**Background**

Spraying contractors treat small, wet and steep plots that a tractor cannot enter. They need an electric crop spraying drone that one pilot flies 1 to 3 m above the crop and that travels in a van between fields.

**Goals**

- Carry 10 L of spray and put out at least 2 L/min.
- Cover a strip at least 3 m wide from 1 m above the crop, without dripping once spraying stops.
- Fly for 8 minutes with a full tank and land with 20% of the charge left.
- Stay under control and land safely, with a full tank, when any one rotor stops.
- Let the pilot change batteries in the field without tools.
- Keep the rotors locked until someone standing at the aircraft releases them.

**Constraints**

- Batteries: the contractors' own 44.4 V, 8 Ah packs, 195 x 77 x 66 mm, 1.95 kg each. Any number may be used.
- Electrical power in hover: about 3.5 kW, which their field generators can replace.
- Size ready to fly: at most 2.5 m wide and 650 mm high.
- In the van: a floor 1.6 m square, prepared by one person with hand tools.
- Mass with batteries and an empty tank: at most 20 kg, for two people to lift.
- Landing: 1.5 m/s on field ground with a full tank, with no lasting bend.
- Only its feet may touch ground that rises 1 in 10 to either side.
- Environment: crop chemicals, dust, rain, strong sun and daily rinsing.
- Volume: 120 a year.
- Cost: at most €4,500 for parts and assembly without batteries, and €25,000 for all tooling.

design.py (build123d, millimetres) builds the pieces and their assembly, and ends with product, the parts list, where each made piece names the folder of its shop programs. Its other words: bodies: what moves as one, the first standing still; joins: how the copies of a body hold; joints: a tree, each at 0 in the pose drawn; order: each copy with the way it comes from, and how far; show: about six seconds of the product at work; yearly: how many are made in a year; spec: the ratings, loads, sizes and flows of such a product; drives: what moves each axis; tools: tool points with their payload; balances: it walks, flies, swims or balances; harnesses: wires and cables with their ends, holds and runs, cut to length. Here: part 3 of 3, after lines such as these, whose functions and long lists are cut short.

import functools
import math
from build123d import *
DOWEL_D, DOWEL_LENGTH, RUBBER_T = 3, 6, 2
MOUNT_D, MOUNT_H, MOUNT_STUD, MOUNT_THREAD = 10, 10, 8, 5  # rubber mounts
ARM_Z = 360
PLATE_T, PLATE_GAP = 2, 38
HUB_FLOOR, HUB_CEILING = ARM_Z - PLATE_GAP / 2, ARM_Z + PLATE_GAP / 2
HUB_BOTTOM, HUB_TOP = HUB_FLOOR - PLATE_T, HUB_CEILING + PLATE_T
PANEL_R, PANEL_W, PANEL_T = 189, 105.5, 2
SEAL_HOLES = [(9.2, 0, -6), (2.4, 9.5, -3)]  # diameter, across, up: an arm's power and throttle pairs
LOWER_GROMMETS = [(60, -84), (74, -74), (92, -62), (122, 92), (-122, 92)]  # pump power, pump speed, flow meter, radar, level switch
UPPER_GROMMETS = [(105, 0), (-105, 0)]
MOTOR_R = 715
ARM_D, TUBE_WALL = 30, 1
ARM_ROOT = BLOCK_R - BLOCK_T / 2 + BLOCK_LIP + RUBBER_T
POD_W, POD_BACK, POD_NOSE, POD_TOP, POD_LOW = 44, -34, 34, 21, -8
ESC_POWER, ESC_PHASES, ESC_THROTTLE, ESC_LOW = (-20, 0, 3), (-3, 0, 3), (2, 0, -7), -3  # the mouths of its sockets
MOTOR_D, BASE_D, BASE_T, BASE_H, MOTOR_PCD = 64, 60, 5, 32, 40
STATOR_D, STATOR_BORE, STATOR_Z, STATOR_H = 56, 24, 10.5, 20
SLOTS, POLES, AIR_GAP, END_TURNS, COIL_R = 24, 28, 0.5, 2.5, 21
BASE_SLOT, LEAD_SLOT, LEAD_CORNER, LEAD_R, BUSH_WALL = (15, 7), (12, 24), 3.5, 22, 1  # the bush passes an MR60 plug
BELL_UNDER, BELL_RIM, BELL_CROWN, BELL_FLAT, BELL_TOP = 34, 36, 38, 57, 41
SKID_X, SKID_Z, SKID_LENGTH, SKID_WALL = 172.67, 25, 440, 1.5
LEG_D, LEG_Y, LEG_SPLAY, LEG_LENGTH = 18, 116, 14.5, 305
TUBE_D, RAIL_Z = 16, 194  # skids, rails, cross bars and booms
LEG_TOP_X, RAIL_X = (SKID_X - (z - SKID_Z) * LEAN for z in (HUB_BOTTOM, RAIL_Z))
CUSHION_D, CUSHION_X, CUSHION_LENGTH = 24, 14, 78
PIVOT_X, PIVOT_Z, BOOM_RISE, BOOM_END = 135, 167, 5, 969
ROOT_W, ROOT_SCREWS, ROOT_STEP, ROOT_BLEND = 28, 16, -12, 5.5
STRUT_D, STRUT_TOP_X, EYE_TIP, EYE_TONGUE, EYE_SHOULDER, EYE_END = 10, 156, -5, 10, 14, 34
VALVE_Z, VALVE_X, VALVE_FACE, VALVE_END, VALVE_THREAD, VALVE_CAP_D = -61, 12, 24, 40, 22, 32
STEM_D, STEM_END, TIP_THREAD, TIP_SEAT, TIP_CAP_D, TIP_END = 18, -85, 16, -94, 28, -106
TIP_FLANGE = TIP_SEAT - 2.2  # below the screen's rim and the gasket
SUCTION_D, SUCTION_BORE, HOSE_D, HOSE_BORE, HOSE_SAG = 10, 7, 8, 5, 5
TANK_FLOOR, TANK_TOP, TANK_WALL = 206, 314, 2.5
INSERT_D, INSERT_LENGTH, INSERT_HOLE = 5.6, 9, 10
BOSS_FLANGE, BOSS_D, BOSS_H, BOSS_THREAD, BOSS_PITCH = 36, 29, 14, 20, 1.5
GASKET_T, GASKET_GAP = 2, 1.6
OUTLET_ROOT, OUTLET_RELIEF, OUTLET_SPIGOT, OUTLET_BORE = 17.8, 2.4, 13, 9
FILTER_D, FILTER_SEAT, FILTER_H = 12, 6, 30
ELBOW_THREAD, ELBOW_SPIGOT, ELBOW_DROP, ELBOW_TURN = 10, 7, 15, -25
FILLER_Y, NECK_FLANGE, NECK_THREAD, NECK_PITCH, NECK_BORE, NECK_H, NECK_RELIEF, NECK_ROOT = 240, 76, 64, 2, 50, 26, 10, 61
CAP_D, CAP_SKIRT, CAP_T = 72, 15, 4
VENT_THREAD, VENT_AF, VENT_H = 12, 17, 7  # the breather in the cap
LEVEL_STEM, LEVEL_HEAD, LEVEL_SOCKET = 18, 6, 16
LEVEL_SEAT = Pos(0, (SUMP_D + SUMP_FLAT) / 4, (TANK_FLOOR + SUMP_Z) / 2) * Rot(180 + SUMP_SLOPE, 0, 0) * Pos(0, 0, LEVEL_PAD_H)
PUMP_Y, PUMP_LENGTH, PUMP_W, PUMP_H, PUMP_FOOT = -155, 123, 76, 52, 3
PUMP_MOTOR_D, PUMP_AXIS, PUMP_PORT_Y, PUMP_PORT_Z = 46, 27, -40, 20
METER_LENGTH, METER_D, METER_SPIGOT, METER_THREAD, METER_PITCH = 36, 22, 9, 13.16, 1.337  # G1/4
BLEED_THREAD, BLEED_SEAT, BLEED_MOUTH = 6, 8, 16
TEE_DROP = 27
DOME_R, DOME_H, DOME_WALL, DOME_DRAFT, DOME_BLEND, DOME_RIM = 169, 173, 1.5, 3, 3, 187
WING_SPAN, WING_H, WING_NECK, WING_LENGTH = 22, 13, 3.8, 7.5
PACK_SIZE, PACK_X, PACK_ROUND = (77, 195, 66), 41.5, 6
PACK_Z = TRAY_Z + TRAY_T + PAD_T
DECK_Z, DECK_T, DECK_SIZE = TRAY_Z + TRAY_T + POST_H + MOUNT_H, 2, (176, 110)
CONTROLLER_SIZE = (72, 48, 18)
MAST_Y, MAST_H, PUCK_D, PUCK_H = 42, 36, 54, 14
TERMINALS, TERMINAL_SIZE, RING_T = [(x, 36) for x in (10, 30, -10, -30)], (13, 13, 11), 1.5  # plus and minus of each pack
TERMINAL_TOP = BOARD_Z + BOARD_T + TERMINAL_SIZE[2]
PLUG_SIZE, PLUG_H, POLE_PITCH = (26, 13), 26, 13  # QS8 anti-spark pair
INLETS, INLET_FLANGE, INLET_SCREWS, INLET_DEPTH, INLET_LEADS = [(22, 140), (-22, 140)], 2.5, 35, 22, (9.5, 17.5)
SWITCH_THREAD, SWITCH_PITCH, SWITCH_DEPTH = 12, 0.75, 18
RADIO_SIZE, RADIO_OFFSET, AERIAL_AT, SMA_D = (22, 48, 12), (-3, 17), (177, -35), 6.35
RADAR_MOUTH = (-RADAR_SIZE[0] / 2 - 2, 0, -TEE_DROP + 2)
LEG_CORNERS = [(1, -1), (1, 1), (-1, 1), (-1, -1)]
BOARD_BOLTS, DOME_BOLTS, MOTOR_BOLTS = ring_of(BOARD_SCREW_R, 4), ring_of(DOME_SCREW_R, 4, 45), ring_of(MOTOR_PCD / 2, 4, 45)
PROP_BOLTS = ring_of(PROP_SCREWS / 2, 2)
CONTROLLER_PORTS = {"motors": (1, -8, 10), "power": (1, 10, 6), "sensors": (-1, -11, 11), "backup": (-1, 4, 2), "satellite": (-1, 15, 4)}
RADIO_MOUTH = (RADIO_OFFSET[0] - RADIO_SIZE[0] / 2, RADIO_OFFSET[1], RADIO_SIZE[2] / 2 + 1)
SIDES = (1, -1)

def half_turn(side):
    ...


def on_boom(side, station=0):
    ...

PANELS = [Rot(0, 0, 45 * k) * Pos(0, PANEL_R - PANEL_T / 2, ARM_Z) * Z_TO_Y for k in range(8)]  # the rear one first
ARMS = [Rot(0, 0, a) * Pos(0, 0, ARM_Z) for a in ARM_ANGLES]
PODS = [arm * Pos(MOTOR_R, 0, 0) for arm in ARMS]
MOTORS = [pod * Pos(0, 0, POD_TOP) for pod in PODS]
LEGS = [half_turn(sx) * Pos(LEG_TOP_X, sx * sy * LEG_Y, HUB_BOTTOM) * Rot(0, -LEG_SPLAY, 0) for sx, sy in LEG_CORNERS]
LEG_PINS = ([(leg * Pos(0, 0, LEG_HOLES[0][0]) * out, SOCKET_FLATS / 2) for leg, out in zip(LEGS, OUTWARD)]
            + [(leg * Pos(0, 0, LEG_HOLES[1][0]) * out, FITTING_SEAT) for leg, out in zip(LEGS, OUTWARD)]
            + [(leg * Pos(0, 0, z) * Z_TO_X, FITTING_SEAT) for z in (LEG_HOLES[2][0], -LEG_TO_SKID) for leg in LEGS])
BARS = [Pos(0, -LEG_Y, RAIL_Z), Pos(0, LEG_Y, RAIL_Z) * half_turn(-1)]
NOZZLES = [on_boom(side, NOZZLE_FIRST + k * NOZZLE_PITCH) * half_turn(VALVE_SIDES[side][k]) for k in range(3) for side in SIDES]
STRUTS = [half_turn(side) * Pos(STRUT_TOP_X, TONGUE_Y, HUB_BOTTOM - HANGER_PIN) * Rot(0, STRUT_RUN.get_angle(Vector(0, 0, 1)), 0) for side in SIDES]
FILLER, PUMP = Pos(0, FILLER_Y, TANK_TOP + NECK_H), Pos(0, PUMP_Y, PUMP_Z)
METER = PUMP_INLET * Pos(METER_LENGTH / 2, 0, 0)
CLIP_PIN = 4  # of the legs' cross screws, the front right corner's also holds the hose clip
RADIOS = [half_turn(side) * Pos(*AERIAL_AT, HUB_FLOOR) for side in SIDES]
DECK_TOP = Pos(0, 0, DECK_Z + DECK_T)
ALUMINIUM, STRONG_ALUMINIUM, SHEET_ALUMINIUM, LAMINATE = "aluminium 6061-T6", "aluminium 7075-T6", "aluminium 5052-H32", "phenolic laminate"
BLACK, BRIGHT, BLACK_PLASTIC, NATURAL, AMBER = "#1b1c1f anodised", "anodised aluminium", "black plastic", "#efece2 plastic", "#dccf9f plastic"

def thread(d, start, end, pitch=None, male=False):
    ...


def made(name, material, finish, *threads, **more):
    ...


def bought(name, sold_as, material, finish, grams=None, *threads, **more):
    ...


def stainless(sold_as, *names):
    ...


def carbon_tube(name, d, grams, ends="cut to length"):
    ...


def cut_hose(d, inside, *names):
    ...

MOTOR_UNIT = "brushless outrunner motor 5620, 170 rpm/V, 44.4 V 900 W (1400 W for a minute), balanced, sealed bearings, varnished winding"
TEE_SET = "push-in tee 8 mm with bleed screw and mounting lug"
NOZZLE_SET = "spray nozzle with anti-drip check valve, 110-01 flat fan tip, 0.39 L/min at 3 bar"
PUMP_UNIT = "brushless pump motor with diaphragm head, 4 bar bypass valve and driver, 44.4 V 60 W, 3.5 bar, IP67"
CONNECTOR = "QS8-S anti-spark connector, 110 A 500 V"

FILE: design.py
VALVE_SCREW, TIP_SCREW = (VALVE_THREAD, (VALVE_X, 0, VALVE_Z), (VALVE_FACE, 0, VALVE_Z), 1.5), (TIP_THREAD, STEM_END - 0.5, TIP_SEAT, 1.5)

PIECES = {
    **made("Lower plate", ALUMINIUM, BLACK),
    **made("Upper plate", ALUMINIUM, BLACK),
    **made("Hub panel", LAMINATE, BLACK_PLASTIC),
    **made("Switch panel", LAMINATE, BLACK_PLASTIC),
    **made("Arm clamp", ALUMINIUM, BRIGHT),
    **made("Hub spacer", ALUMINIUM, BRIGHT),
    **made("Arm root", ALUMINIUM, BRIGHT),
    **made("Arm seal", "rubber EPDM", "black rubber"),
    **made("Motor pod", ALUMINIUM, BLACK),
    **made("Pod cover", "ASA", BLACK_PLASTIC),
    **made("Lead bush", "PA12", BLACK_PLASTIC),
    **made("Propeller cap", ALUMINIUM, BLACK),
    **made("Leg socket", ALUMINIUM, BLACK),
    **made("Leg", STRONG_ALUMINIUM, BLACK),
    **made("Rail corner", "PA12", BLACK_PLASTIC),
    **made("Mirrored rail corner", "PA12", BLACK_PLASTIC),
    **made("Side rail", ALUMINIUM, BLACK),
    **made("Cross bar", ALUMINIUM, BLACK),
    **made("Tank cushion", "rubber EPDM", "black rubber"),
    **made("Skid tee", "PA12", BLACK_PLASTIC),
    **made("Skid", STRONG_ALUMINIUM, BRIGHT),
    **made("Skid end", "rubber EPDM", "#d8432c rubber"),
    **made("Boom root", ALUMINIUM, BRIGHT),
    **made("Boom fork", ALUMINIUM, BRIGHT),
    **made("Tube clamp", ALUMINIUM, BRIGHT),
    **made("Strut bracket", ALUMINIUM, BRIGHT),
    **made("Strut eye", ALUMINIUM, BLACK),
    **made("Tank", "HDPE", NATURAL),
    **made("Tank lug", "HDPE", BLACK_PLASTIC),
    **made("Tank boss", "HDPE", NATURAL, thread(BOSS_THREAD, BOSS_H, -TANK_WALL, BOSS_PITCH)),
    **made("Filler neck", "HDPE", NATURAL, thread(NECK_THREAD, NECK_RELIEF, NECK_H, NECK_PITCH, True)),
    **made("Outlet", "PP", AMBER, thread(BOSS_THREAD, OUTLET_RELIEF, OUTLET_SPIGOT, BOSS_PITCH, True)),
    **made("Pump bracket", SHEET_ALUMINIUM, BLACK),
    **made("Power board", "FR4", "green plastic"),
    **made("Board spacer", "acetal (POM)", "white plastic"),
    **made("Tray spacer", ALUMINIUM, BRIGHT),
    **made("Battery tray", SHEET_ALUMINIUM, BLACK),
    **made("Battery pad", "foam", "dark grey foam"),
    **made("Deck post", ALUMINIUM, BRIGHT),
    **made("Deck", LAMINATE, BLACK_PLASTIC),
    **made("Dome", "ASA", "white plastic"),
    **made("Dome pad", "rubber EPDM", "black rubber"),

    **carbon_tube("Arm", ARM_D, 79, "cut to length with two pin holes"),
    **carbon_tube("Boom", TUBE_D, 70),
    **carbon_tube("Strut", STRUT_D, 22),
    **bought("Motor base", MOTOR_UNIT, ALUMINIUM, BLACK, 190, *(thread(3, (x, y, 0), (x, y, BASE_T)) for x, y in MOTOR_BOLTS)),
    **bought("Stator winding", MOTOR_UNIT, "copper", "copper", 78),
    **bought("Motor bell", MOTOR_UNIT, ALUMINIUM, BLACK, 157, *(thread(3, (x, y, BELL_TOP), (x, y, BELL_UNDER)) for x, y in PROP_BOLTS)),
    **bought("Speed controller", "potted brushless speed controller, 12S 50.4 V 40 A, with current limit and stall cut-off", ALUMINIUM, "dark grey paint", 36),
    **bought("CCW propeller", "carbon propeller 20 x 6.5 inch, anticlockwise", "carbon fibre", "#26282c plastic", 48),
    **bought("CW propeller", "carbon propeller 20 x 6.5 inch, clockwise", "carbon fibre", "#26282c plastic", 48),
    **bought("Nozzle body", NOZZLE_SET, "PA6-GF30", BLACK_PLASTIC, None, thread(*VALVE_SCREW, True), thread(*TIP_SCREW, True)),
    **bought("End nozzle body", NOZZLE_SET, "PA6-GF30", BLACK_PLASTIC, None, thread(*VALVE_SCREW, True), thread(*TIP_SCREW, True)),
    **bought("Valve diaphragm", NOZZLE_SET, "rubber FKM", "#8a3b2c rubber"),
    **bought("Valve spring", NOZZLE_SET, "stainless spring steel 301", "stainless steel", 0.5),
    **bought("Valve cap", NOZZLE_SET, "PP", BLACK_PLASTIC, None, thread(*VALVE_SCREW)),
    **bought("Nozzle screen", NOZZLE_SET, "PP", "#3b7fc4 plastic"),
    **bought("Nozzle gasket", NOZZLE_SET, "rubber FKM", "black rubber"),
    **bought("Nozzle tip", NOZZLE_SET, "stainless steel 316", "stainless steel"),
    **bought("Tip cap", NOZZLE_SET, "PP", BLACK_PLASTIC, None, thread(*TIP_SCREW)),
    **bought("Pump", PUMP_UNIT, "PA6-GF30", BLACK_PLASTIC, 308, thread(METER_THREAD, *((PUMP_W / 2 - x, PUMP_PORT_Y, PUMP_PORT_Z) for x in (0, METER_SPIGOT + 2)), METER_PITCH)),
    **bought("Pump rotor", PUMP_UNIT, "stainless steel 420", "steel", 80),
    **bought("Flow meter", "turbine flow meter 0.3 to 6 L/min, 5 V, 10 mm push-in to G1/4 with captive O-ring", "acetal (POM)", NATURAL, 18,
             thread(METER_THREAD, *((-METER_LENGTH / 2 - x, 0, 0) for x in (0, METER_SPIGOT)), METER_PITCH, True)),
    **bought("Hose clip", "P-clip for 10 mm hose", "PA6", NATURAL),
    **bought("Elbow", "push-in elbow M10 x 1 to 10 mm hose, with captive O-ring", "acetal (POM)", NATURAL, None, thread(ELBOW_THREAD, 0, ELBOW_SPIGOT, 1, True)),
    **bought("Hose tee", TEE_SET, "acetal (POM)", "#b9b6ac plastic", None, thread(BLEED_THREAD, (0, -BLEED_MOUTH, -TEE_DROP), (0, -BLEED_SEAT, -TEE_DROP), 1)),
    **bought("Bleed screw", TEE_SET, "acetal (POM)", "#b9b6ac plastic", None, thread(BLEED_THREAD, BLEED_MOUTH - BLEED_SEAT + 1, 3, 1, True)),
    **cut_hose(SUCTION_D, SUCTION_BORE, "Suction hose"),
    **cut_hose(HOSE_D, HOSE_BORE, "Delivery hose", "Right feed hose", "Left feed hose", "Boom hose"),
    **bought("Boom plug", "end plug for 16 x 1 tube", "TPU", BLACK_PLASTIC),
    **bought("Boss gasket", "flat gasket 20 x 28 x 2", "rubber FKM", "black rubber"),
    **bought("Cap gasket", "flat gasket 50 x 63 x 2", "rubber FKM", "black rubber"),
    **bought("Outlet filter", "suction filter M12 x 1, 50 mesh", "PP", "#3b7fc4 plastic", None, thread(FILTER_D, FILTER_SEAT, 0, 1, True)),
    **bought("Filler strainer", "filler strainer 49 x 45, 30 mesh", "PP", "white plastic"),
    **bought("Filler cap", "tank cap M64 x 2 with breather port", "PP", "#dfc3a0 plastic", None, thread(NECK_THREAD, -CAP_SKIRT, 0, NECK_PITCH), thread(VENT_THREAD, CAP_T, 0, 1)),
    **bought("Vent", "two-way splash-proof breather M12 x 1, with captive O-ring", "PP", NATURAL, None, thread(VENT_THREAD, 0, -CAP_T - 2, 1, True)),
    **bought("Level switch", "optical level switch M20 x 1.5, 5 V 0.1 W, IP67", "PP", "white plastic", 14, thread(BOSS_THREAD, 0, -LEVEL_STEM, BOSS_PITCH, True)),
    **bought("Battery", "LiPo battery 12S 44.4 V 8000 mAh 25C, hard case with 80 A fuse, thermistor and protection board for parallel use", "lithium polymer", "#2c3f63 plastic", 1950),
    **bought("Battery strap", "hook-and-loop strap 20 x 350", "fabric", "black fabric", flexible=True),
    **bought("Battery socket", CONNECTOR + ", shrouded male panel socket with potted 6 AWG leads", "PA6", BLACK_PLASTIC, 28),
    **bought("Battery plug", CONNECTOR + ", female cable plug", "PA6", "#e3a51c plastic", 22),
    **bought("Board terminal", "25-pin power terminal M5, 250 A, tinned", "brass C360", "zinc steel", 14, thread(5, TERMINAL_SIZE[2], 2)),
    **bought("Safety switch", "push button M12 with 3.3 V ring lamp and potted leads, IP67", "stainless steel 304", "stainless steel", 8, thread(SWITCH_THREAD, 0, -10, SWITCH_PITCH, True)),
    **bought("Switch nut", "panel nut M12 x 0.75", "stainless steel 304", "stainless steel", None, thread(SWITCH_THREAD, 0, 3, SWITCH_PITCH)),
    **bought("Flight controller", "spraying flight controller with two supply inputs, IMU, barometer and buzzer, 5 V 3 W", ALUMINIUM, "dark grey paint", 85),
    **bought("Satellite unit", "GNSS receiver with compass on a mast, CAN, 5 V 0.6 W", "ASA", BLACK_PLASTIC, 45, thread(3, 0, 6)),
    **bought("Telemetry radio", "telemetry radio 915 MHz, 5 V 0.5 W", "ABS", "dark grey plastic", 18, thread(SMA_D, 0, -PLATE_T - 6, 0.706, True)),
    **bought("Receiver", "radio-control receiver 2.4 GHz, S.Bus, 5 V 0.5 W", "ABS", "dark grey plastic", 16, thread(SMA_D, 0, -PLATE_T - 6, 0.706, True)),
    **bought("Telemetry aerial", "SMA stub aerial 915 MHz", "ASA", BLACK_PLASTIC, 6, thread(SMA_D, 0, -7, 0.706)),
    **bought("Receiver aerial", "SMA whip aerial 2.4 GHz", "ASA", "white plastic", 4, thread(SMA_D, 0, -7, 0.706)),
    **bought("Height radar", "radar altimeter 24 GHz, CAN, 12 V 1.5 W, IP67", "ASA", "light grey plastic", 45),
    **bought("Rubber mount", "rubber mount 10 x 10, M3 stud and M3 socket", "rubber NR", "black rubber", 3, thread(3, 0, -MOUNT_STUD, male=True), thread(3, MOUNT_H, MOUNT_H - MOUNT_THREAD)),
    **bought("Grommet", "grommet 14 x 18 x 2", "rubber EPDM", "black rubber"),
    **bought("Cable grommet", "grommet 4.5 x 7 x 2", "rubber EPDM", "black rubber"),
    **bought("Dome seal", "self-adhesive EPDM foam strip 5 x 3", "foam", "dark grey foam"),
    **bought("Thumb screw", "captive wing screw M4 x 7.5", "stainless steel 304", "stainless steel", None, thread(4, -WING_NECK, -WING_LENGTH, male=True)),
    **bought("Lug insert", "headed heat-set insert M4 x 9, knurled, head 7.1 x 0.8", "brass C360", "brass", None, thread(4, 0, -INSERT_LENGTH)),
    **stainless("ISO2338 3x6", "Dowel"),
    **stainless("CLINCH M3", "Clinch nut"),
    **stainless("CLINCH M4", "Post nut", "Dome nut"),
    **stainless("ISO4762 M3x10", "Arm root screw"),
    **stainless("ISO4762 M3x12", "Boom root screw"),
    **stainless("ISO4762 M3x14", "Strut screw"),
    **stainless("ISO4762 M3x16", "Pod pinch screw"),
    **stainless("ISO4762 M3x18", "Jaw screw"),
    **stainless("ISO4762 M3x50", "Clamp screw"),
    **stainless("ISO4762 M4x50", "Leg socket screw"),
    **stainless("ISO4762 M5x30", "Pivot screw"),
    **stainless("ISO7380 M3x5", "Pod cross screw"),
    **stainless("ISO7380 M3x6", "Controller screw", "Strut bracket screw", "Mount screw"),

    **stainless("ISO7380 M3x8", "Cover screw", "Pump bracket screw", "Battery socket screw"),
    **stainless("ISO7380 M3x12", "Board screw"),
    **stainless("ISO7380 M3x16", "Propeller screw"),
    **stainless("ISO7380 M3x30", "Leg screw"),
    **stainless("ISO7380 M3x35", "Clip screw"),
    **stainless("ISO7380 M4x10", "Lug screw"),
    **stainless("ISO7380 M4x12", "Tray screw"),
    **stainless("ISO7380 M5x8", "Terminal screw"),
    **stainless("ISO10642 M3x6", "Shelf screw"),
    **stainless("ISO10642 M3x8", "Motor screw"),
    **stainless("ISO10511 M3", "Clamp nut", "Leg nut", "Pump nut"),
    **stainless("ISO7040 M5", "Pivot nut"),
}

# ---------------------------------------------------------------- bodies and joins

EIGHT, FOUR, TWO = range(1, 9), range(1, 5), range(1, 3)


def copies(name, first, last=None):
    return [f"{name}-{k}" for k in (range(first, last + 1) if last else range(1, first + 1))]


def share(name, k, each):
    """The copies that belong to the k-th of several like units."""
    return copies(name, each * (k - 1) + 1, each * k)


def propeller(k):
    return f"{'CCW' if k % 2 else 'CW'} propeller-{(k + 1) // 2}"


def nozzle(k):
    return f"Nozzle body-{k}" if k < 5 else f"End nozzle body-{k - 4}"


CORNERS = ["Rail corner-1", "Mirrored rail corner-1", "Rail corner-2", "Mirrored rail corner-2"]
HOSES = {"Suction hose-1": ("Elbow-1", "Flow meter-1"), "Delivery hose-1": ("Pump-1", "Hose tee-1"), "Right feed hose-1": ("Hose tee-1", nozzle(1)),
         "Left feed hose-1": ("Hose tee-1", nozzle(2)), **{f"Boom hose-{k}": (nozzle(k), nozzle(k + 2)) for k in FOUR}}

# Screws in tapped metal take medium threadlocker; through bolts have locknuts.
# "weld" is spin welding. "glue" is epoxy at tubes.
# Under the flight controller, radios, battery pads and dome seal "glue" is adhesive tape
# At the hub panels it is a bead of silicone all round, which also fills the tab slots and the arm clamps' splits
# "press" is a push-in collet at hoses, sprung contacts at battery plugs, and heat setting at the knurled lug inserts
# The dowels are m6 in reamed holes.
# "tie" is the straps' hook and loop
BODIES = {"frame": ["Lower plate-1"], "pump shaft": ["Pump rotor-1"]}
JOINS = [[nut, "Lower plate-1" if k < 6 else "Upper plate-1", "press"] for k, nut in enumerate(copies("Clinch nut", 10) + copies("Post nut", 6) + copies("Dome nut", 4))]
for k, panel in zip(EIGHT, ["Switch panel-1", *copies("Hub panel", 7)]):
    BODIES[f"rotor {k}"] = [f"Motor bell-{k}", f"Propeller cap-{k}", propeller(k), *share("Propeller screw", k, 2)]
    JOINS += [[panel, "Lower plate-1", "glue"], [panel, "Upper plate-1", "glue"], [f"Lead bush-{k}", f"Motor pod-{k}", "glue"], [f"Motor pod-{k}", f"Arm-{k}", "clamp"],
              [f"Arm root-{k}", f"Arm-{k}", "glue"], [f"Arm seal-{k}", f"Arm root-{k}", "press"], [f"Dowel-{k}", f"Arm root-{k}", "press"],
              [f"Dowel-{k + 8}", f"Arm clamp-{k}", "press"], *([f"Arm clamp-{half}", f"Arm-{k}", "clamp"] for half in (k, k + 8))]
for k, corner, (sx, sy) in zip(FOUR, CORNERS, LEG_CORNERS):
    side, end = (1 if sx > 0 else 2), (1 if sy < 0 else 2)
    JOINS += [[f"Side rail-{side}", corner, "glue"], [f"Cross bar-{end}", corner, "glue"], [f"Tank cushion-{k}", f"Cross bar-{(k + 1) // 2}", "press"],
              [f"Skid end-{k}", f"Skid-{side}", "press"], [f"Thumb screw-{k}", f"Dome pad-{k}", "snap"], [f"Board terminal-{k}", "Power board-1", "solder"],
              [f"Tank lug-{k}", "Tank-1", "weld"], [f"Lug insert-{k}", f"Tank lug-{k}", "press"], [f"Strut eye-{k}", f"Strut-{(k + 1) // 2}", "glue"]]
for k in TWO:
    JOINS += [[f"Boom root-{k}", f"Side rail-{k}", "clamp"], [f"Boom-{k}", f"Boom fork-{k}", "glue"], [f"Tube clamp-{k + 6}", f"Cross bar-{k}", "clamp"],
              *([f"Tube clamp-{k + n}", f"Boom-{k}", "clamp"] for n in (0, 2, 4, 8)), [f"Boom plug-{k}", f"Boom-{k}", "press"],
              [f"Battery plug-{k}", f"Battery socket-{k}", "press"], [f"Battery pad-{k}", "Battery tray-1", "glue"],
              *([strap, held, "tie"] for strap in share("Battery strap", k, 2) for held in (f"Battery-{k}", "Battery tray-1"))]
JOINS += [*([name, "Tank-1", "weld"] for name in ["Filler neck-1", *copies("Tank boss", 2)]), ["Dome seal-1", "Upper plate-1", "glue"], ["Hose clip-1", "Suction hose-1", "clamp"],
          ["Flight controller-1", "Deck-1", "glue"], ["Telemetry radio-1", "Lower plate-1", "glue"], ["Receiver-1", "Lower plate-1", "glue"],
          *([name, port, "press"] for name, ports in HOSES.items() for port in ports),
          *([name, "Lower plate-1", "snap"] for name in copies("Cable grommet", 5)), *([name, "Upper plate-1", "snap"] for name in copies("Grommet", 2))]

# ---------------------------------------------------------------- order of assembly

UP, DOWN, RIGHT, LEFT, FRONT, REAR = (0, 0, 1), (0, 0, -1), (1, 0, 0), (-1, 0, 0), (0, -1, 0), (0, 1, 0)


def spot(place, *point):
    return [round(v, 3) for v in (place * Pos(*point)).position]


def way(place, direction):
    return [round(v, 6) for v in (place * Pos(*direction)).position - place.position]


def put(names, side=None, travel=30, **more):
    return {"put": [names] if isinstance(names, str) else names, **({"from": side, "travel": travel} if side else {}), **more}


def group(name, *steps):
    return {"group": name, "steps": list(steps)}


def arm_steps(k):
    pod = PODS[k - 1]
    return [group(f"root {k}", put(f"Arm root-{k}"), put(f"Arm seal-{k}", way(pod, RIGHT)), put(f"Arm-{k}", way(pod, RIGHT)), put(f"Dowel-{k}", UP)),
            group(f"arm {k}", put(f"Motor pod-{k}"), put(f"Lead bush-{k}", DOWN, 40), put(f"Speed controller-{k}", DOWN, 40), put(share("Controller screw", k, 2), DOWN, 40),
                  put([f"Motor base-{k}", f"Stator winding-{k}", f"Motor bell-{k}"], UP), put(share("Motor screw", k, 4), DOWN, 40), put(f"@root {k}", way(pod, LEFT), 40),
                  put([f"Pod cross screw-{k}", f"Pod pinch screw-{k}"], way(pod, REAR)), put(f"Pod cover-{k}", DOWN), put(share("Cover screw", k, 2), DOWN)),
            group(f"saddle {k}", put(f"Arm clamp-{k}"), put(f"Dowel-{k + 8}", DOWN)),
            put(f"@saddle {k}", UP), put(f"@arm {k}", UP, 40), put(share("Arm root screw", k, 2), DOWN, 15)]


def leg_pin_steps(first):
    screws = copies("Leg screw", len(LEG_PINS) - 1)
    screws.insert(CLIP_PIN, "Clip screw-1")
    return [step for k in range(first, first + 4) for step in (put(screws[k - 1], way(LEG_PINS[k - 1][0], UP), 40), put(f"Leg nut-{k}", way(LEG_PINS[k - 1][0], DOWN), 10))]


def boom_steps(k):
    boom, strut = on_boom(SIDES[k - 1]), STRUTS[k - 1]
    steps = [group(f"boom {k}", put(f"Boom-{k}"), put(f"Boom fork-{k}", way(boom, LEFT), 45),
                   *(put(f"Tube clamp-{k + n}", way(boom, RIGHT), BOOM_END) for n in (0, 8, 2, 4)), put(f"Boom plug-{k}", way(boom, RIGHT))),
             put(f"@boom {k}", way(boom, RIGHT)), put(f"Pivot screw-{k}", way(boom, FRONT), 35), put(f"Pivot nut-{k}", way(boom, REAR), 15),
             group(f"strut {k}", put(f"Strut-{k}"), put(f"Strut eye-{2 * k - 1}", way(strut, DOWN)), put(f"Strut eye-{2 * k}", way(strut, UP))),
             put(f"@strut {k}", way(half_turn(SIDES[k - 1]), RIGHT), 20, turn={"at": spot(strut, 0, 0, 0), "axis": way(boom, FRONT), "angle": 3}),
             put(f"Strut screw-{k}", way(boom, FRONT), 20), put(f"Jaw screw-{k + 8}", way(boom, FRONT), 20)]
    for n in (k, k + 2, k + 4):
        inside = [f"{name}-{n}" for name in ("Valve diaphragm", "Valve spring", "Valve cap", "Nozzle screen", "Nozzle gasket", "Nozzle tip", "Tip cap")]
        steps += [put([nozzle(n), *inside], way(boom, DOWN)), put(f"Jaw screw-{n}", way(NOZZLES[n - 1], FRONT), 20)]
    return steps


ORDER = [
    # the hub
    put("Lower plate-1"), put(copies("Clinch nut", 2), UP), put(copies("Clinch nut", 3, 6), DOWN), put(copies("Cable grommet", 5), UP),
    put(copies("Strut bracket", 2), DOWN), put(copies("Strut bracket screw", 4), UP),
    group("board", put("Power board-1"), put(copies("Board terminal", 4), UP)), put(copies("Board spacer", 4), UP), put("@board", UP), put(copies("Board screw", 4), UP),
    put(["Telemetry radio-1", "Receiver-1"], UP), put(["Telemetry aerial-1", "Receiver aerial-1"], DOWN),
    *(step for k in EIGHT for step in arm_steps(k)), put(copies("Arm clamp", 9, 16), UP),
    group("pump", put("Pump bracket-1"), put(copies("Rubber mount", 4), UP, 15), put(copies("Shelf screw", 4), DOWN),
          put(["Pump-1", "Pump rotor-1"], UP), put(copies("Pump nut", 4), UP, 10), put("Flow meter-1", RIGHT)),
    put("@pump", DOWN), put(copies("Pump bracket screw", 2), DOWN),
    group("switch", put("Switch panel-1"), put("Safety switch-1", REAR), put("Switch nut-1", FRONT)),
    put(copies("Hub spacer", 8), UP, 45), put(copies("Hub panel", 7), UP, 45), put("@switch", UP, 45),
    group("hub top", put("Upper plate-1"), put(copies("Clinch nut", 7, 10) + copies("Post nut", 6) + copies("Dome nut", 4), DOWN), put(copies("Grommet", 2), UP),
          put(copies("Battery socket", 2), UP), put(copies("Battery socket screw", 4), UP), put("Dome seal-1", UP)),
    put("@hub top", UP), put(copies("Arm root screw", 17, 32), UP), put(copies("Clamp screw", 16), UP, 55), put(copies("Clamp nut", 16), DOWN, 12),
    put(copies("Terminal screw", 4), UP),
    put(copies("Leg socket", 4), DOWN), put(copies("Leg socket screw", 8), UP, 55),
    # the tank
    group("tank", put("Tank-1"), put([*copies("Tank lug", 4), "Filler neck-1"], UP), put("Tank boss-1", DOWN), put(copies("Lug insert", 4), UP),
          *(put(name, way(LEVEL_SEAT, UP)) for name in ("Tank boss-2", "Boss gasket-2", "Level switch-1"))),
    put("@tank", DOWN, 80), put(copies("Lug screw", 4), UP, 60),
    # the landing gear
    *(group(f"side {k}", put(f"Side rail-{k}"), put(f"Boom root-{k}", FRONT, LEG_Y + ROOT_W), put(CORNERS[front], FRONT), put(CORNERS[rear], REAR)) for k, front, rear in ((1, 0, 1), (2, 3, 2))),
    *(group(f"bar {k}", put(f"Cross bar-{k}"), put(f"Tube clamp-{k + 6}", RIGHT, RAIL_X), put(f"Tank cushion-{2 * k - 1}", way(BARS[k - 1], RIGHT), RAIL_X),
            put(f"Tank cushion-{2 * k}", way(BARS[k - 1], LEFT), RAIL_X)) for k in TWO),
    group("cradle", put("@side 1"), put("@bar 1", LEFT), put("@bar 2", LEFT), put("@side 2", LEFT),
          put(["Hose tee-1", "Bleed screw-1"], DOWN), put("Height radar-1", DOWN), put("Jaw screw-7", FRONT), put("Jaw screw-8", REAR), put(copies("Boom root screw", 4), DOWN)),
    put("@cradle", DOWN, 100), *(put(f"Leg-{k}", way(LEGS[k - 1], DOWN), 180) for k in FOUR), *leg_pin_steps(1), put("Hose clip-1", FRONT), *leg_pin_steps(5),
    *(put(f"Skid tee-{k}", way(LEGS[k - 1], DOWN)) for k in FOUR), put(copies("Skid", 2), FRONT, SKID_LENGTH), *leg_pin_steps(9), *leg_pin_steps(13),
    put(["Skid end-1", "Skid end-4"], FRONT, 50), put(["Skid end-2", "Skid end-3"], REAR, 50),
    # the spray circuit
    *boom_steps(1), *boom_steps(2),
    group("outlet", put("Outlet-1"), put("Boss gasket-1", UP), put("Outlet filter-1", UP)), put("@outlet", DOWN, 45), put("Elbow-1", DOWN, 15),
    *(put(name, in_place="threaded") for name in HOSES),  # bent by hand and pushed home
    put("Filler strainer-1", UP, 55), group("cap", put("Filler cap-1"), put("Cap gasket-1", DOWN), put("Vent-1", UP)), put("@cap", UP),
    # electronics, propellers, batteries and dome
    put(copies("Tray spacer", 6), UP), put("Battery tray-1", UP), put(copies("Tray screw", 2), UP),
    put(copies("Battery pad", 2), UP), put(copies("Deck post", 4), UP), put(copies("Rubber mount", 5, 8), UP),
    group("deck", put("Deck-1"), put(["Flight controller-1", "Satellite unit-1"], UP), put("Mount screw-5", DOWN)), put("@deck", UP), put(copies("Mount screw", 4), UP),
    put([propeller(k) for k in EIGHT], UP), put(copies("Propeller cap", 8), UP), put(copies("Propeller screw", 16), UP),
    put(copies("Battery", 2), path=[(0, 0, 9), (0, -220, 0)]), put(copies("Battery strap", 4), in_place="threaded"), put(copies("Battery plug", 2), UP),
    put(copies("Dome pad", 4), UP), put("Dome-1", UP, DOME_H), put(copies("Thumb screw", 4), UP, 10),
]

# ---------------------------------------------------------------- wiring
# +44V    two 44.4 V, 8 Ah packs in parallel: 81 A hovering full, 200 A peak, which the board bears. A pack gives 41 A, 100 A for seconds, or 80 A alone to land,
#         through its own 80 A fuse, 110 A plug and 6 AWG silicone leads (91 A) to the bolted terminals J4-J7. The two plugs are the isolator.
# ARMk+   +44V behind F11-F18, 30 A: J11-J18, XT60s (30 A) and 12 AWG silicone (38 A) through the arm to a speed controller: 10 A, 25 A peak.
#         Phases: 14 AWG silicone (29 A) on an MR60 (30 A): 14 A hovering, 20 A with a rotor out; the speed controller limits them to 27 A.
#         Throttle: J21-J28, a twisted pair in each arm. A speed controller stops when its signal fails or the pilot cuts the motors.
# PUMP+   +44V behind F1, 4 A: the pump's own driver, 1.4 A, from J2; its speed from J3.
# +5V     U1 between F2 and F3, 1.5 A: only the flight controller, J31, and through it the satellite unit, 0.72 A.
# +5V_B   U4 between F4 and F5, 1.5 A: the controller's second input, J39; telemetry J33 and receiver J34, each behind a 0.2 A resettable fuse.
# +12V    U2 behind F6, limited to 0.5 A: all that lies in the spray. Height radar J35, 0.13 A, and U5.
# +5V_S   U5, limited to 0.1 A: flow meter J36 and level switch J37. A short here or on +12V leaves both of the controller's rails standing.
# Safety  the lit button in the rear panel, J38: the controller sends no throttle until it is held down, once the dome is shut; its lamp shows the state.
#         Held down again on the ground, it stops all drives. There are no brakes or encoders. Plugs on the board and in the pods take silicone grease.


def on_board(ref, **more):
    return {"board": "Power board-1", "ref": ref, **more}


def lead(copy, point, out, by="lead", **more):
    return {"on": copy, "by": by, "at": point, "out": out, **more}


def controller_port(name):
    end, y, pins = CONTROLLER_PORTS[name]
    return lead("Flight controller-1", spot(DECK_TOP, end * CONTROLLER_SIZE[0] / 2, y, CONTROLLER_SIZE[2] / 2), (end, 0, 0), f"JST GH {pins}", row=REAR)


def signal_cable(name, after, first, second, nets, run, holds=None, amps=0.1, kind="screened cable"):
    """A jacketed cable, pin to pin."""
    colours = iter(["white", "yellow", "green", "blue", "orange", "violet", "grey", "brown", "pink"])
    cores = [[net, str(n), str(n), "black" if net == "GND" else "red" if net[0] == "+" else next(colours), amps if net == "GND" or net[0] == "+" else 0.01] for n, net in enumerate(nets, 1)]
    return {"name": name, "after": after, "ends": {"a": first, "b": second}, "holds": holds or {}, "runs": [["a", *run, "b"]],
            "cables": [{"kind": f"{len(nets)}x0.08 {kind}", "d": round(1.6 + 0.2 * len(nets), 1), "from": "a", "to": "b", "cores": cores}]}


def signal_loom(name, after, first, second, nets, run, holds=None, amps=0.1):
    harness = signal_cable(name, after, first, second, nets, run, holds, amps)
    wires = [[net, f"a.{a}", f"b.{b}", f"AWG28 {colour} silicone", load] for net, a, b, colour, load in harness.pop("cables")[0]["cores"]]
    return {**harness, "runs": [{"via": harness["runs"][0], "cover": "braid"}], "wires": wires}


def sealant(copy, point, along=UP):
    """A bead of silicone that holds a bundle and seals its hole; it peels off for service."""
    return {"by": "glue", "on": copy, "at": point, "along": along}


def tape(copy, point, along):
    return {"by": "tape", "on": copy, "at": point, "along": along}


def arm_harnesses(k):
    arm, pod, esc = ARMS[k - 1], PODS[k - 1], f"Speed controller-{k}"
    inward, across = way(pod, LEFT), way(pod, REAR)
    power, throttle = ({"root": sealant(f"Arm seal-{k}", spot(arm, ARM_ROOT - RUBBER_T / 2, y, z), way(arm, RIGHT))} for _, y, z in SEAL_HOLES)
    threaded = {"after": f"@arm {k}", "fitted_in_place": True}
    return [{"name": f"Arm {k} power", "after": f"Pod pinch screw-{k}",
             "ends": {"board": on_board(f"J{10 + k}", keyed="each faces its own arm", **threaded), "esc": lead(esc, spot(pod, *ESC_POWER), inward, "XT60", row=across)},
             "holds": power, "runs": [{"via": ["board", 25, "root", 580, spot(arm, MOTOR_R - 200, -2, -6), "esc"], "cover": "twisted"}],
             "wires": [["GND", "board.1", "esc.1", "AWG12 black silicone", 17], [f"ARM{k}+", "board.2", "esc.2", "AWG12 red silicone", 17]]},
            {"name": f"Arm {k} throttle", "after": f"Pod pinch screw-{k}",
             "ends": {"board": on_board(f"J{20 + k}", keyed="numbered sleeve", **threaded), "esc": lead(esc, spot(pod, *ESC_THROTTLE), inward, "M5 3")},
             "holds": throttle, "runs": [{"via": ["board", 40, "root", 590, spot(arm, MOTOR_R - 200, 9, -6), spot(pod, POD_BACK, 0, -4), "esc"], "cover": "twisted"}],
             "wires": [[f"PWM{k}", "board.1", "esc.1", "AWG26 white silicone", 0.01], ["GND", "board.2", "esc.2", "AWG26 black silicone", 0.01]]},
            {"name": f"Motor {k} phases", "after": f"Motor screw-{4 * k}",
             "ends": {"motor": lead(f"Stator winding-{k}", spot(MOTORS[k - 1], LEAD_R, 0, STATOR_Z - END_TURNS - 1), DOWN, row=across),
                      "esc": lead(esc, spot(pod, *ESC_PHASES), way(pod, RIGHT), "MR60", row=across)},
             "runs": [["motor", 33, spot(pod, LEAD_R + 1, 0, 14), "esc"]],
             "wires": [[f"{phase}{k}", f"motor.{n}", f"esc.{n if k % 2 else 4 - n}", f"AWG14 {colour} silicone", 20] for n, phase, colour in ((1, "U", "blue"), (2, "V", "yellow"), (3, "W", "orange"))]}]


def battery_harnesses(k):
    """From the pack to its plug, and from the socket to a crimped ring that is screwed down through the hub's window."""
    side, (x, y) = SIDES[k - 1], INLETS[k - 1]
    for n, net, colour, shift, down in zip((2 * k - 1, 2 * k), ("BAT+", "GND"), ("red", "black"), (-POLE_PITCH / 2, POLE_PITCH / 2), INLET_LEADS):
        wire = f"AWG6 {colour} silicone"
        yield {"name": f"Battery {k} {colour} lead", "after": f"Battery plug-{k}",
               "ends": {"pack": lead(f"Battery-{k}", [side * PACK_X + shift, PACK_SIZE[1] / 2, PACK_Z + 46], REAR),
                        "plug": lead(f"Battery plug-{k}", [x + shift, y, HUB_TOP + INLET_FLANGE + PLUG_H], UP, "solder")},
               "runs": [["pack", 65, "plug"]], "wires": [[net, "pack.1", "plug.1", wire, 80]]}
        yield {"name": f"Main {colour} lead {k}", "after": "Battery socket screw-4",
               "ends": {"socket": lead(f"Battery socket-{k}", [x, y - PLUG_SIZE[1] / 2, HUB_TOP - down], FRONT),
                        "board": lead(f"Board terminal-{n}", [*TERMINALS[n - 1], TERMINAL_TOP], REAR, "ring M5", row=UP, after="@hub top")},
               "runs": [["socket", 91, "board"]], "wires": [[net, "socket.1", "board.1", wire, 80]]}


def deck_loom(name, ref, nets, y, amps=0.1):
    """From the power board up through a grommet, past the battery, and over the deck's edge."""
    end, port_y, _ = CONTROLLER_PORTS[name]
    x, z = end * UPPER_GROMMETS[0][0], DECK_Z + DECK_T
    return signal_loom(f"Controller {name}", "Mount screw-4", on_board(ref, after="@hub top"), controller_port(name), nets,
                       [78, [end * 66, y, ARM_Z + 9], [end * 92, y, ARM_Z + 4], "grommet", 130, [x + end * 2, port_y, z - 15], "tape", 41],
                       {"grommet": {**sealant(f"Grommet-{1 if end > 0 else 2}", [x, y, HUB_CEILING + 1]), "after": "@hub top"}, "tape": tape("Deck-1", [end * 78, port_y, z + 2.6], RIGHT)}, amps)


def through(k):
    return sealant(f"Cable grommet-{k}", [*LOWER_GROMMETS[k - 1], HUB_BOTTOM + 1])


def leg_cable(name, side, ref, end, nets, first, last, amps):
    """From the power board down a rear leg and along the cross bar."""
    leg, cushion, hole = (2, 4, 4) if side > 0 else (3, 3, 5)
    return signal_cable(name, "Leg nut-8", on_board(ref, after="Board screw-1", fitted_in_place=True), end, nets,
                        [first, [side * 84, 62, HUB_FLOOR + 12], [side * 106, 80, HUB_FLOOR + 20], "grommet", 80, "upper", 42, "lower", 115, [side * 132, 142, 204], [side * 112, 130, 180], "bar", last],
                        {"grommet": {**through(hole), "after": "Board screw-1"}, "bar": tape(f"Tank cushion-{cushion}", [side * 82, LEG_Y, RAIL_Z - CUSHION_D / 2 - 1.4], (-side, 0, 0)),
                         **{tie: {"tie": f"Leg-{leg}", "at": spot(LEGS[leg - 1], 5, side * 9.2, -down), "along": way(LEGS[leg - 1], DOWN)} for tie, down in (("upper", 65), ("lower", 105))}}, amps)


PUMP_END = PUMP_LENGTH / 2
HARNESSES = [
    *(harness for k in EIGHT for harness in arm_harnesses(k)),
    *(harness for k in TWO for harness in battery_harnesses(k)),
    {"name": "Pump power", "after": "Pump bracket screw-2",
     "ends": {"board": on_board("J2", fitted_in_place=True), "pump": lead("Pump-1", spot(PUMP, PUMP_MOTOR_D / 2 + 1, PUMP_END - 11, PUMP_AXIS), RIGHT, row=REAR)},
     "holds": {"grommet": through(1)},
     "runs": [{"via": ["board", 70, [54, -66, ARM_Z + 15], "grommet", 65, [52, -100, 314], "pump"], "cover": "sleeve"}],
     "wires": [["GND", "board.1", "pump.1", "AWG22 black silicone", 1.4], ["PUMP+", "board.2", "pump.2", "AWG22 red silicone", 1.4]]},
    signal_cable("Pump speed", "Pump bracket screw-2", on_board("J3", keyed="yellow sleeve", fitted_in_place=True), lead("Pump-1", spot(PUMP, PUMP_MOTOR_D / 2 + 1, PUMP_END - 5, PUMP_AXIS), RIGHT),
                 ["PWM_PUMP", "GND"], [55, [66, -66, ARM_Z + 8], "grommet", 80, [60, -92, 310]], {"grommet": through(2)}, kind="cable"),
    signal_cable("Flow meter", "Pump bracket screw-2", on_board("J36", fitted_in_place=True), lead("Flow meter-1", spot(METER, 0, 12, 0), REAR), ["+5V_S", "FLOW", "GND"],
                 [35, [85, -56, ARM_Z - 6], "grommet", 90, [80, -84, 323], "tape", 84], {"grommet": through(3), "tape": tape("Lower plate-1", [57, -126, HUB_BOTTOM - 1.6], REAR)}, kind="cable"),
    leg_cable("Level switch", -1, "J37", lead("Level switch-1", spot(LEVEL_SEAT, -LEVEL_SOCKET, 0, BOSS_H + GASKET_GAP + LEVEL_HEAD / 2), LEFT, "M5 3"), ["+5V_S", "LEVEL", "GND"], 85, 70, 0.02),
    signal_loom("Safety switch", "@switch", on_board("J38", keyed="red sleeve"), lead("Safety switch-1", spot(PANELS[0], 0, 0, PANEL_T - SWITCH_DEPTH), FRONT), ["SAFETY", "STATE", "GND"],
                [50, "tape", 55], {"tape": tape("Lower plate-1", [-8, 128, HUB_FLOOR + 1.6], REAR)}, 0.02),
    signal_loom("Telemetry", "Telemetry aerial-1", on_board("J33"), lead("Telemetry radio-1", spot(RADIOS[0], *RADIO_MOUTH), LEFT, "JST GH 4", row=REAR), ["+5V_T", "TX", "RX", "GND"],
                [52, [108, 11, HUB_FLOOR + 5], "tape", 38], {"tape": tape("Lower plate-1", [128, -3, HUB_FLOOR + 1.8], (1, -1, 0))}),
    signal_loom("Receiver", "Receiver aerial-1", on_board("J34"), lead("Receiver-1", spot(RADIOS[1], *RADIO_MOUTH), RIGHT, "JST GH 3", row=REAR), ["+5V_R", "SBUS", "GND"],
                [52, [-104, -8, HUB_FLOOR + 5], "tape", 38], {"tape": tape("Lower plate-1", [-128, 3, HUB_FLOOR + 1.6], (1, -1, 0))}),
    leg_cable("Height radar", 1, "J35", lead("Height radar-1", spot(BARS[1], *RADAR_MOUTH), RIGHT, "M5 4"), ["+12V", "CAN_H", "CAN_L", "GND"], 105, 38, 0.13),
    deck_loom("motors", "J30", [*(f"PWM{k}" for k in EIGHT), "PWM_PUMP", "GND"], -4),
    deck_loom("power", "J31", ["+5V", "+5V", "CURRENT", "VOLTAGE", "GND", "GND"], 4.5, 0.4),
    deck_loom("sensors", "J32", ["SBUS", "TX", "RX", "CAN_H", "CAN_L", "FLOW", "LEVEL", "SAFETY", "STATE", "GND", "GND"], -4.2),
    deck_loom("backup", "J39", ["+5V_B", "GND"], 5.2, 0.72),
    signal_cable("Satellite unit", "Mount screw-5", controller_port("satellite"), lead("Satellite unit-1", spot(DECK_TOP, -4.5, MAST_Y, 12), LEFT), ["+5V", "CAN2_H", "CAN2_L", "GND"],
                 [95, spot(DECK_TOP, -60, 30, 10)], amps=0.12),
]

product = {
    "name": "Eight-rotor crop spraying drone, 10 L",
    "yearly": 120,
    "pieces": PIECES,
    "bodies": BODIES,
    "joins": JOINS,
    "joints": [*({"name": f"rotor {k}", "type": "hinge", "on": "frame", "moves": f"rotor {k}", "at": spot(MOTORS[k - 1], 0, 0, BASE_H / 2), "axis": UP if k % 2 else DOWN} for k in EIGHT),
               {"name": "pump", "type": "hinge", "on": "frame", "moves": "pump shaft", "at": spot(PUMP, 0, 0, PUMP_AXIS), "axis": REAR}],
    # 170 rpm/V is 0.056 N m/A: the 56 x 20 stator gives 1.12 N m at 20 A, 1.5 N m at 27 A, and 6,300 rpm under load
    # full, at 27.1 kg, it hovers on 0.79 N m at 4,710 rpm, with a rotor out on 1.11 N m, and 6,300 rpm lift 1.8 times its weight on 1.41 N m
    "drives": [*({"joint": f"rotor {k}", "by": [f"Motor base-{k}", f"Motor bell-{k}"], "rated": 1.12, "peak": 1.5, "speed": 37800} for k in EIGHT),
               {"joint": "pump", "by": ["Pump-1", "Pump rotor-1"], "rated": 0.15, "peak": 0.3, "speed": 18000}],
    "tools": [{"on": "Tank-1", "at": [0, 34, 247], "payload_kg": 10}],
    "balances": True,  # it flies
    "harnesses": HARNESSES,
    "order": ORDER,
    "show": [{"move": {f"rotor {k}": 540 for k in EIGHT}, "seconds": 2},
             {"move": {**{f"rotor {k}": 3600 for k in EIGHT}, "pump": 1440}, "seconds": 4, "steady": True}],
    "spec": {"grams": 17100, "size": [2260, None, 555], "volts": 44.4, "watts": 3500,
             "flows": [{"of": "water", "bar": 0, "in": spot(FILLER, 0, 0, -5), "out": spot(PUMP, PUMP_W / 4, PUMP_PORT_Y, PUMP_PORT_Z)},
                       *({"of": "water", "bar": 3, "in": spot(PUMP, -PUMP_W / 4, PUMP_PORT_Y, PUMP_PORT_Z), "out": spot(place, 0, 0, TIP_FLANGE - 3), "bore": 1} for place in NOZZLES)]},
}
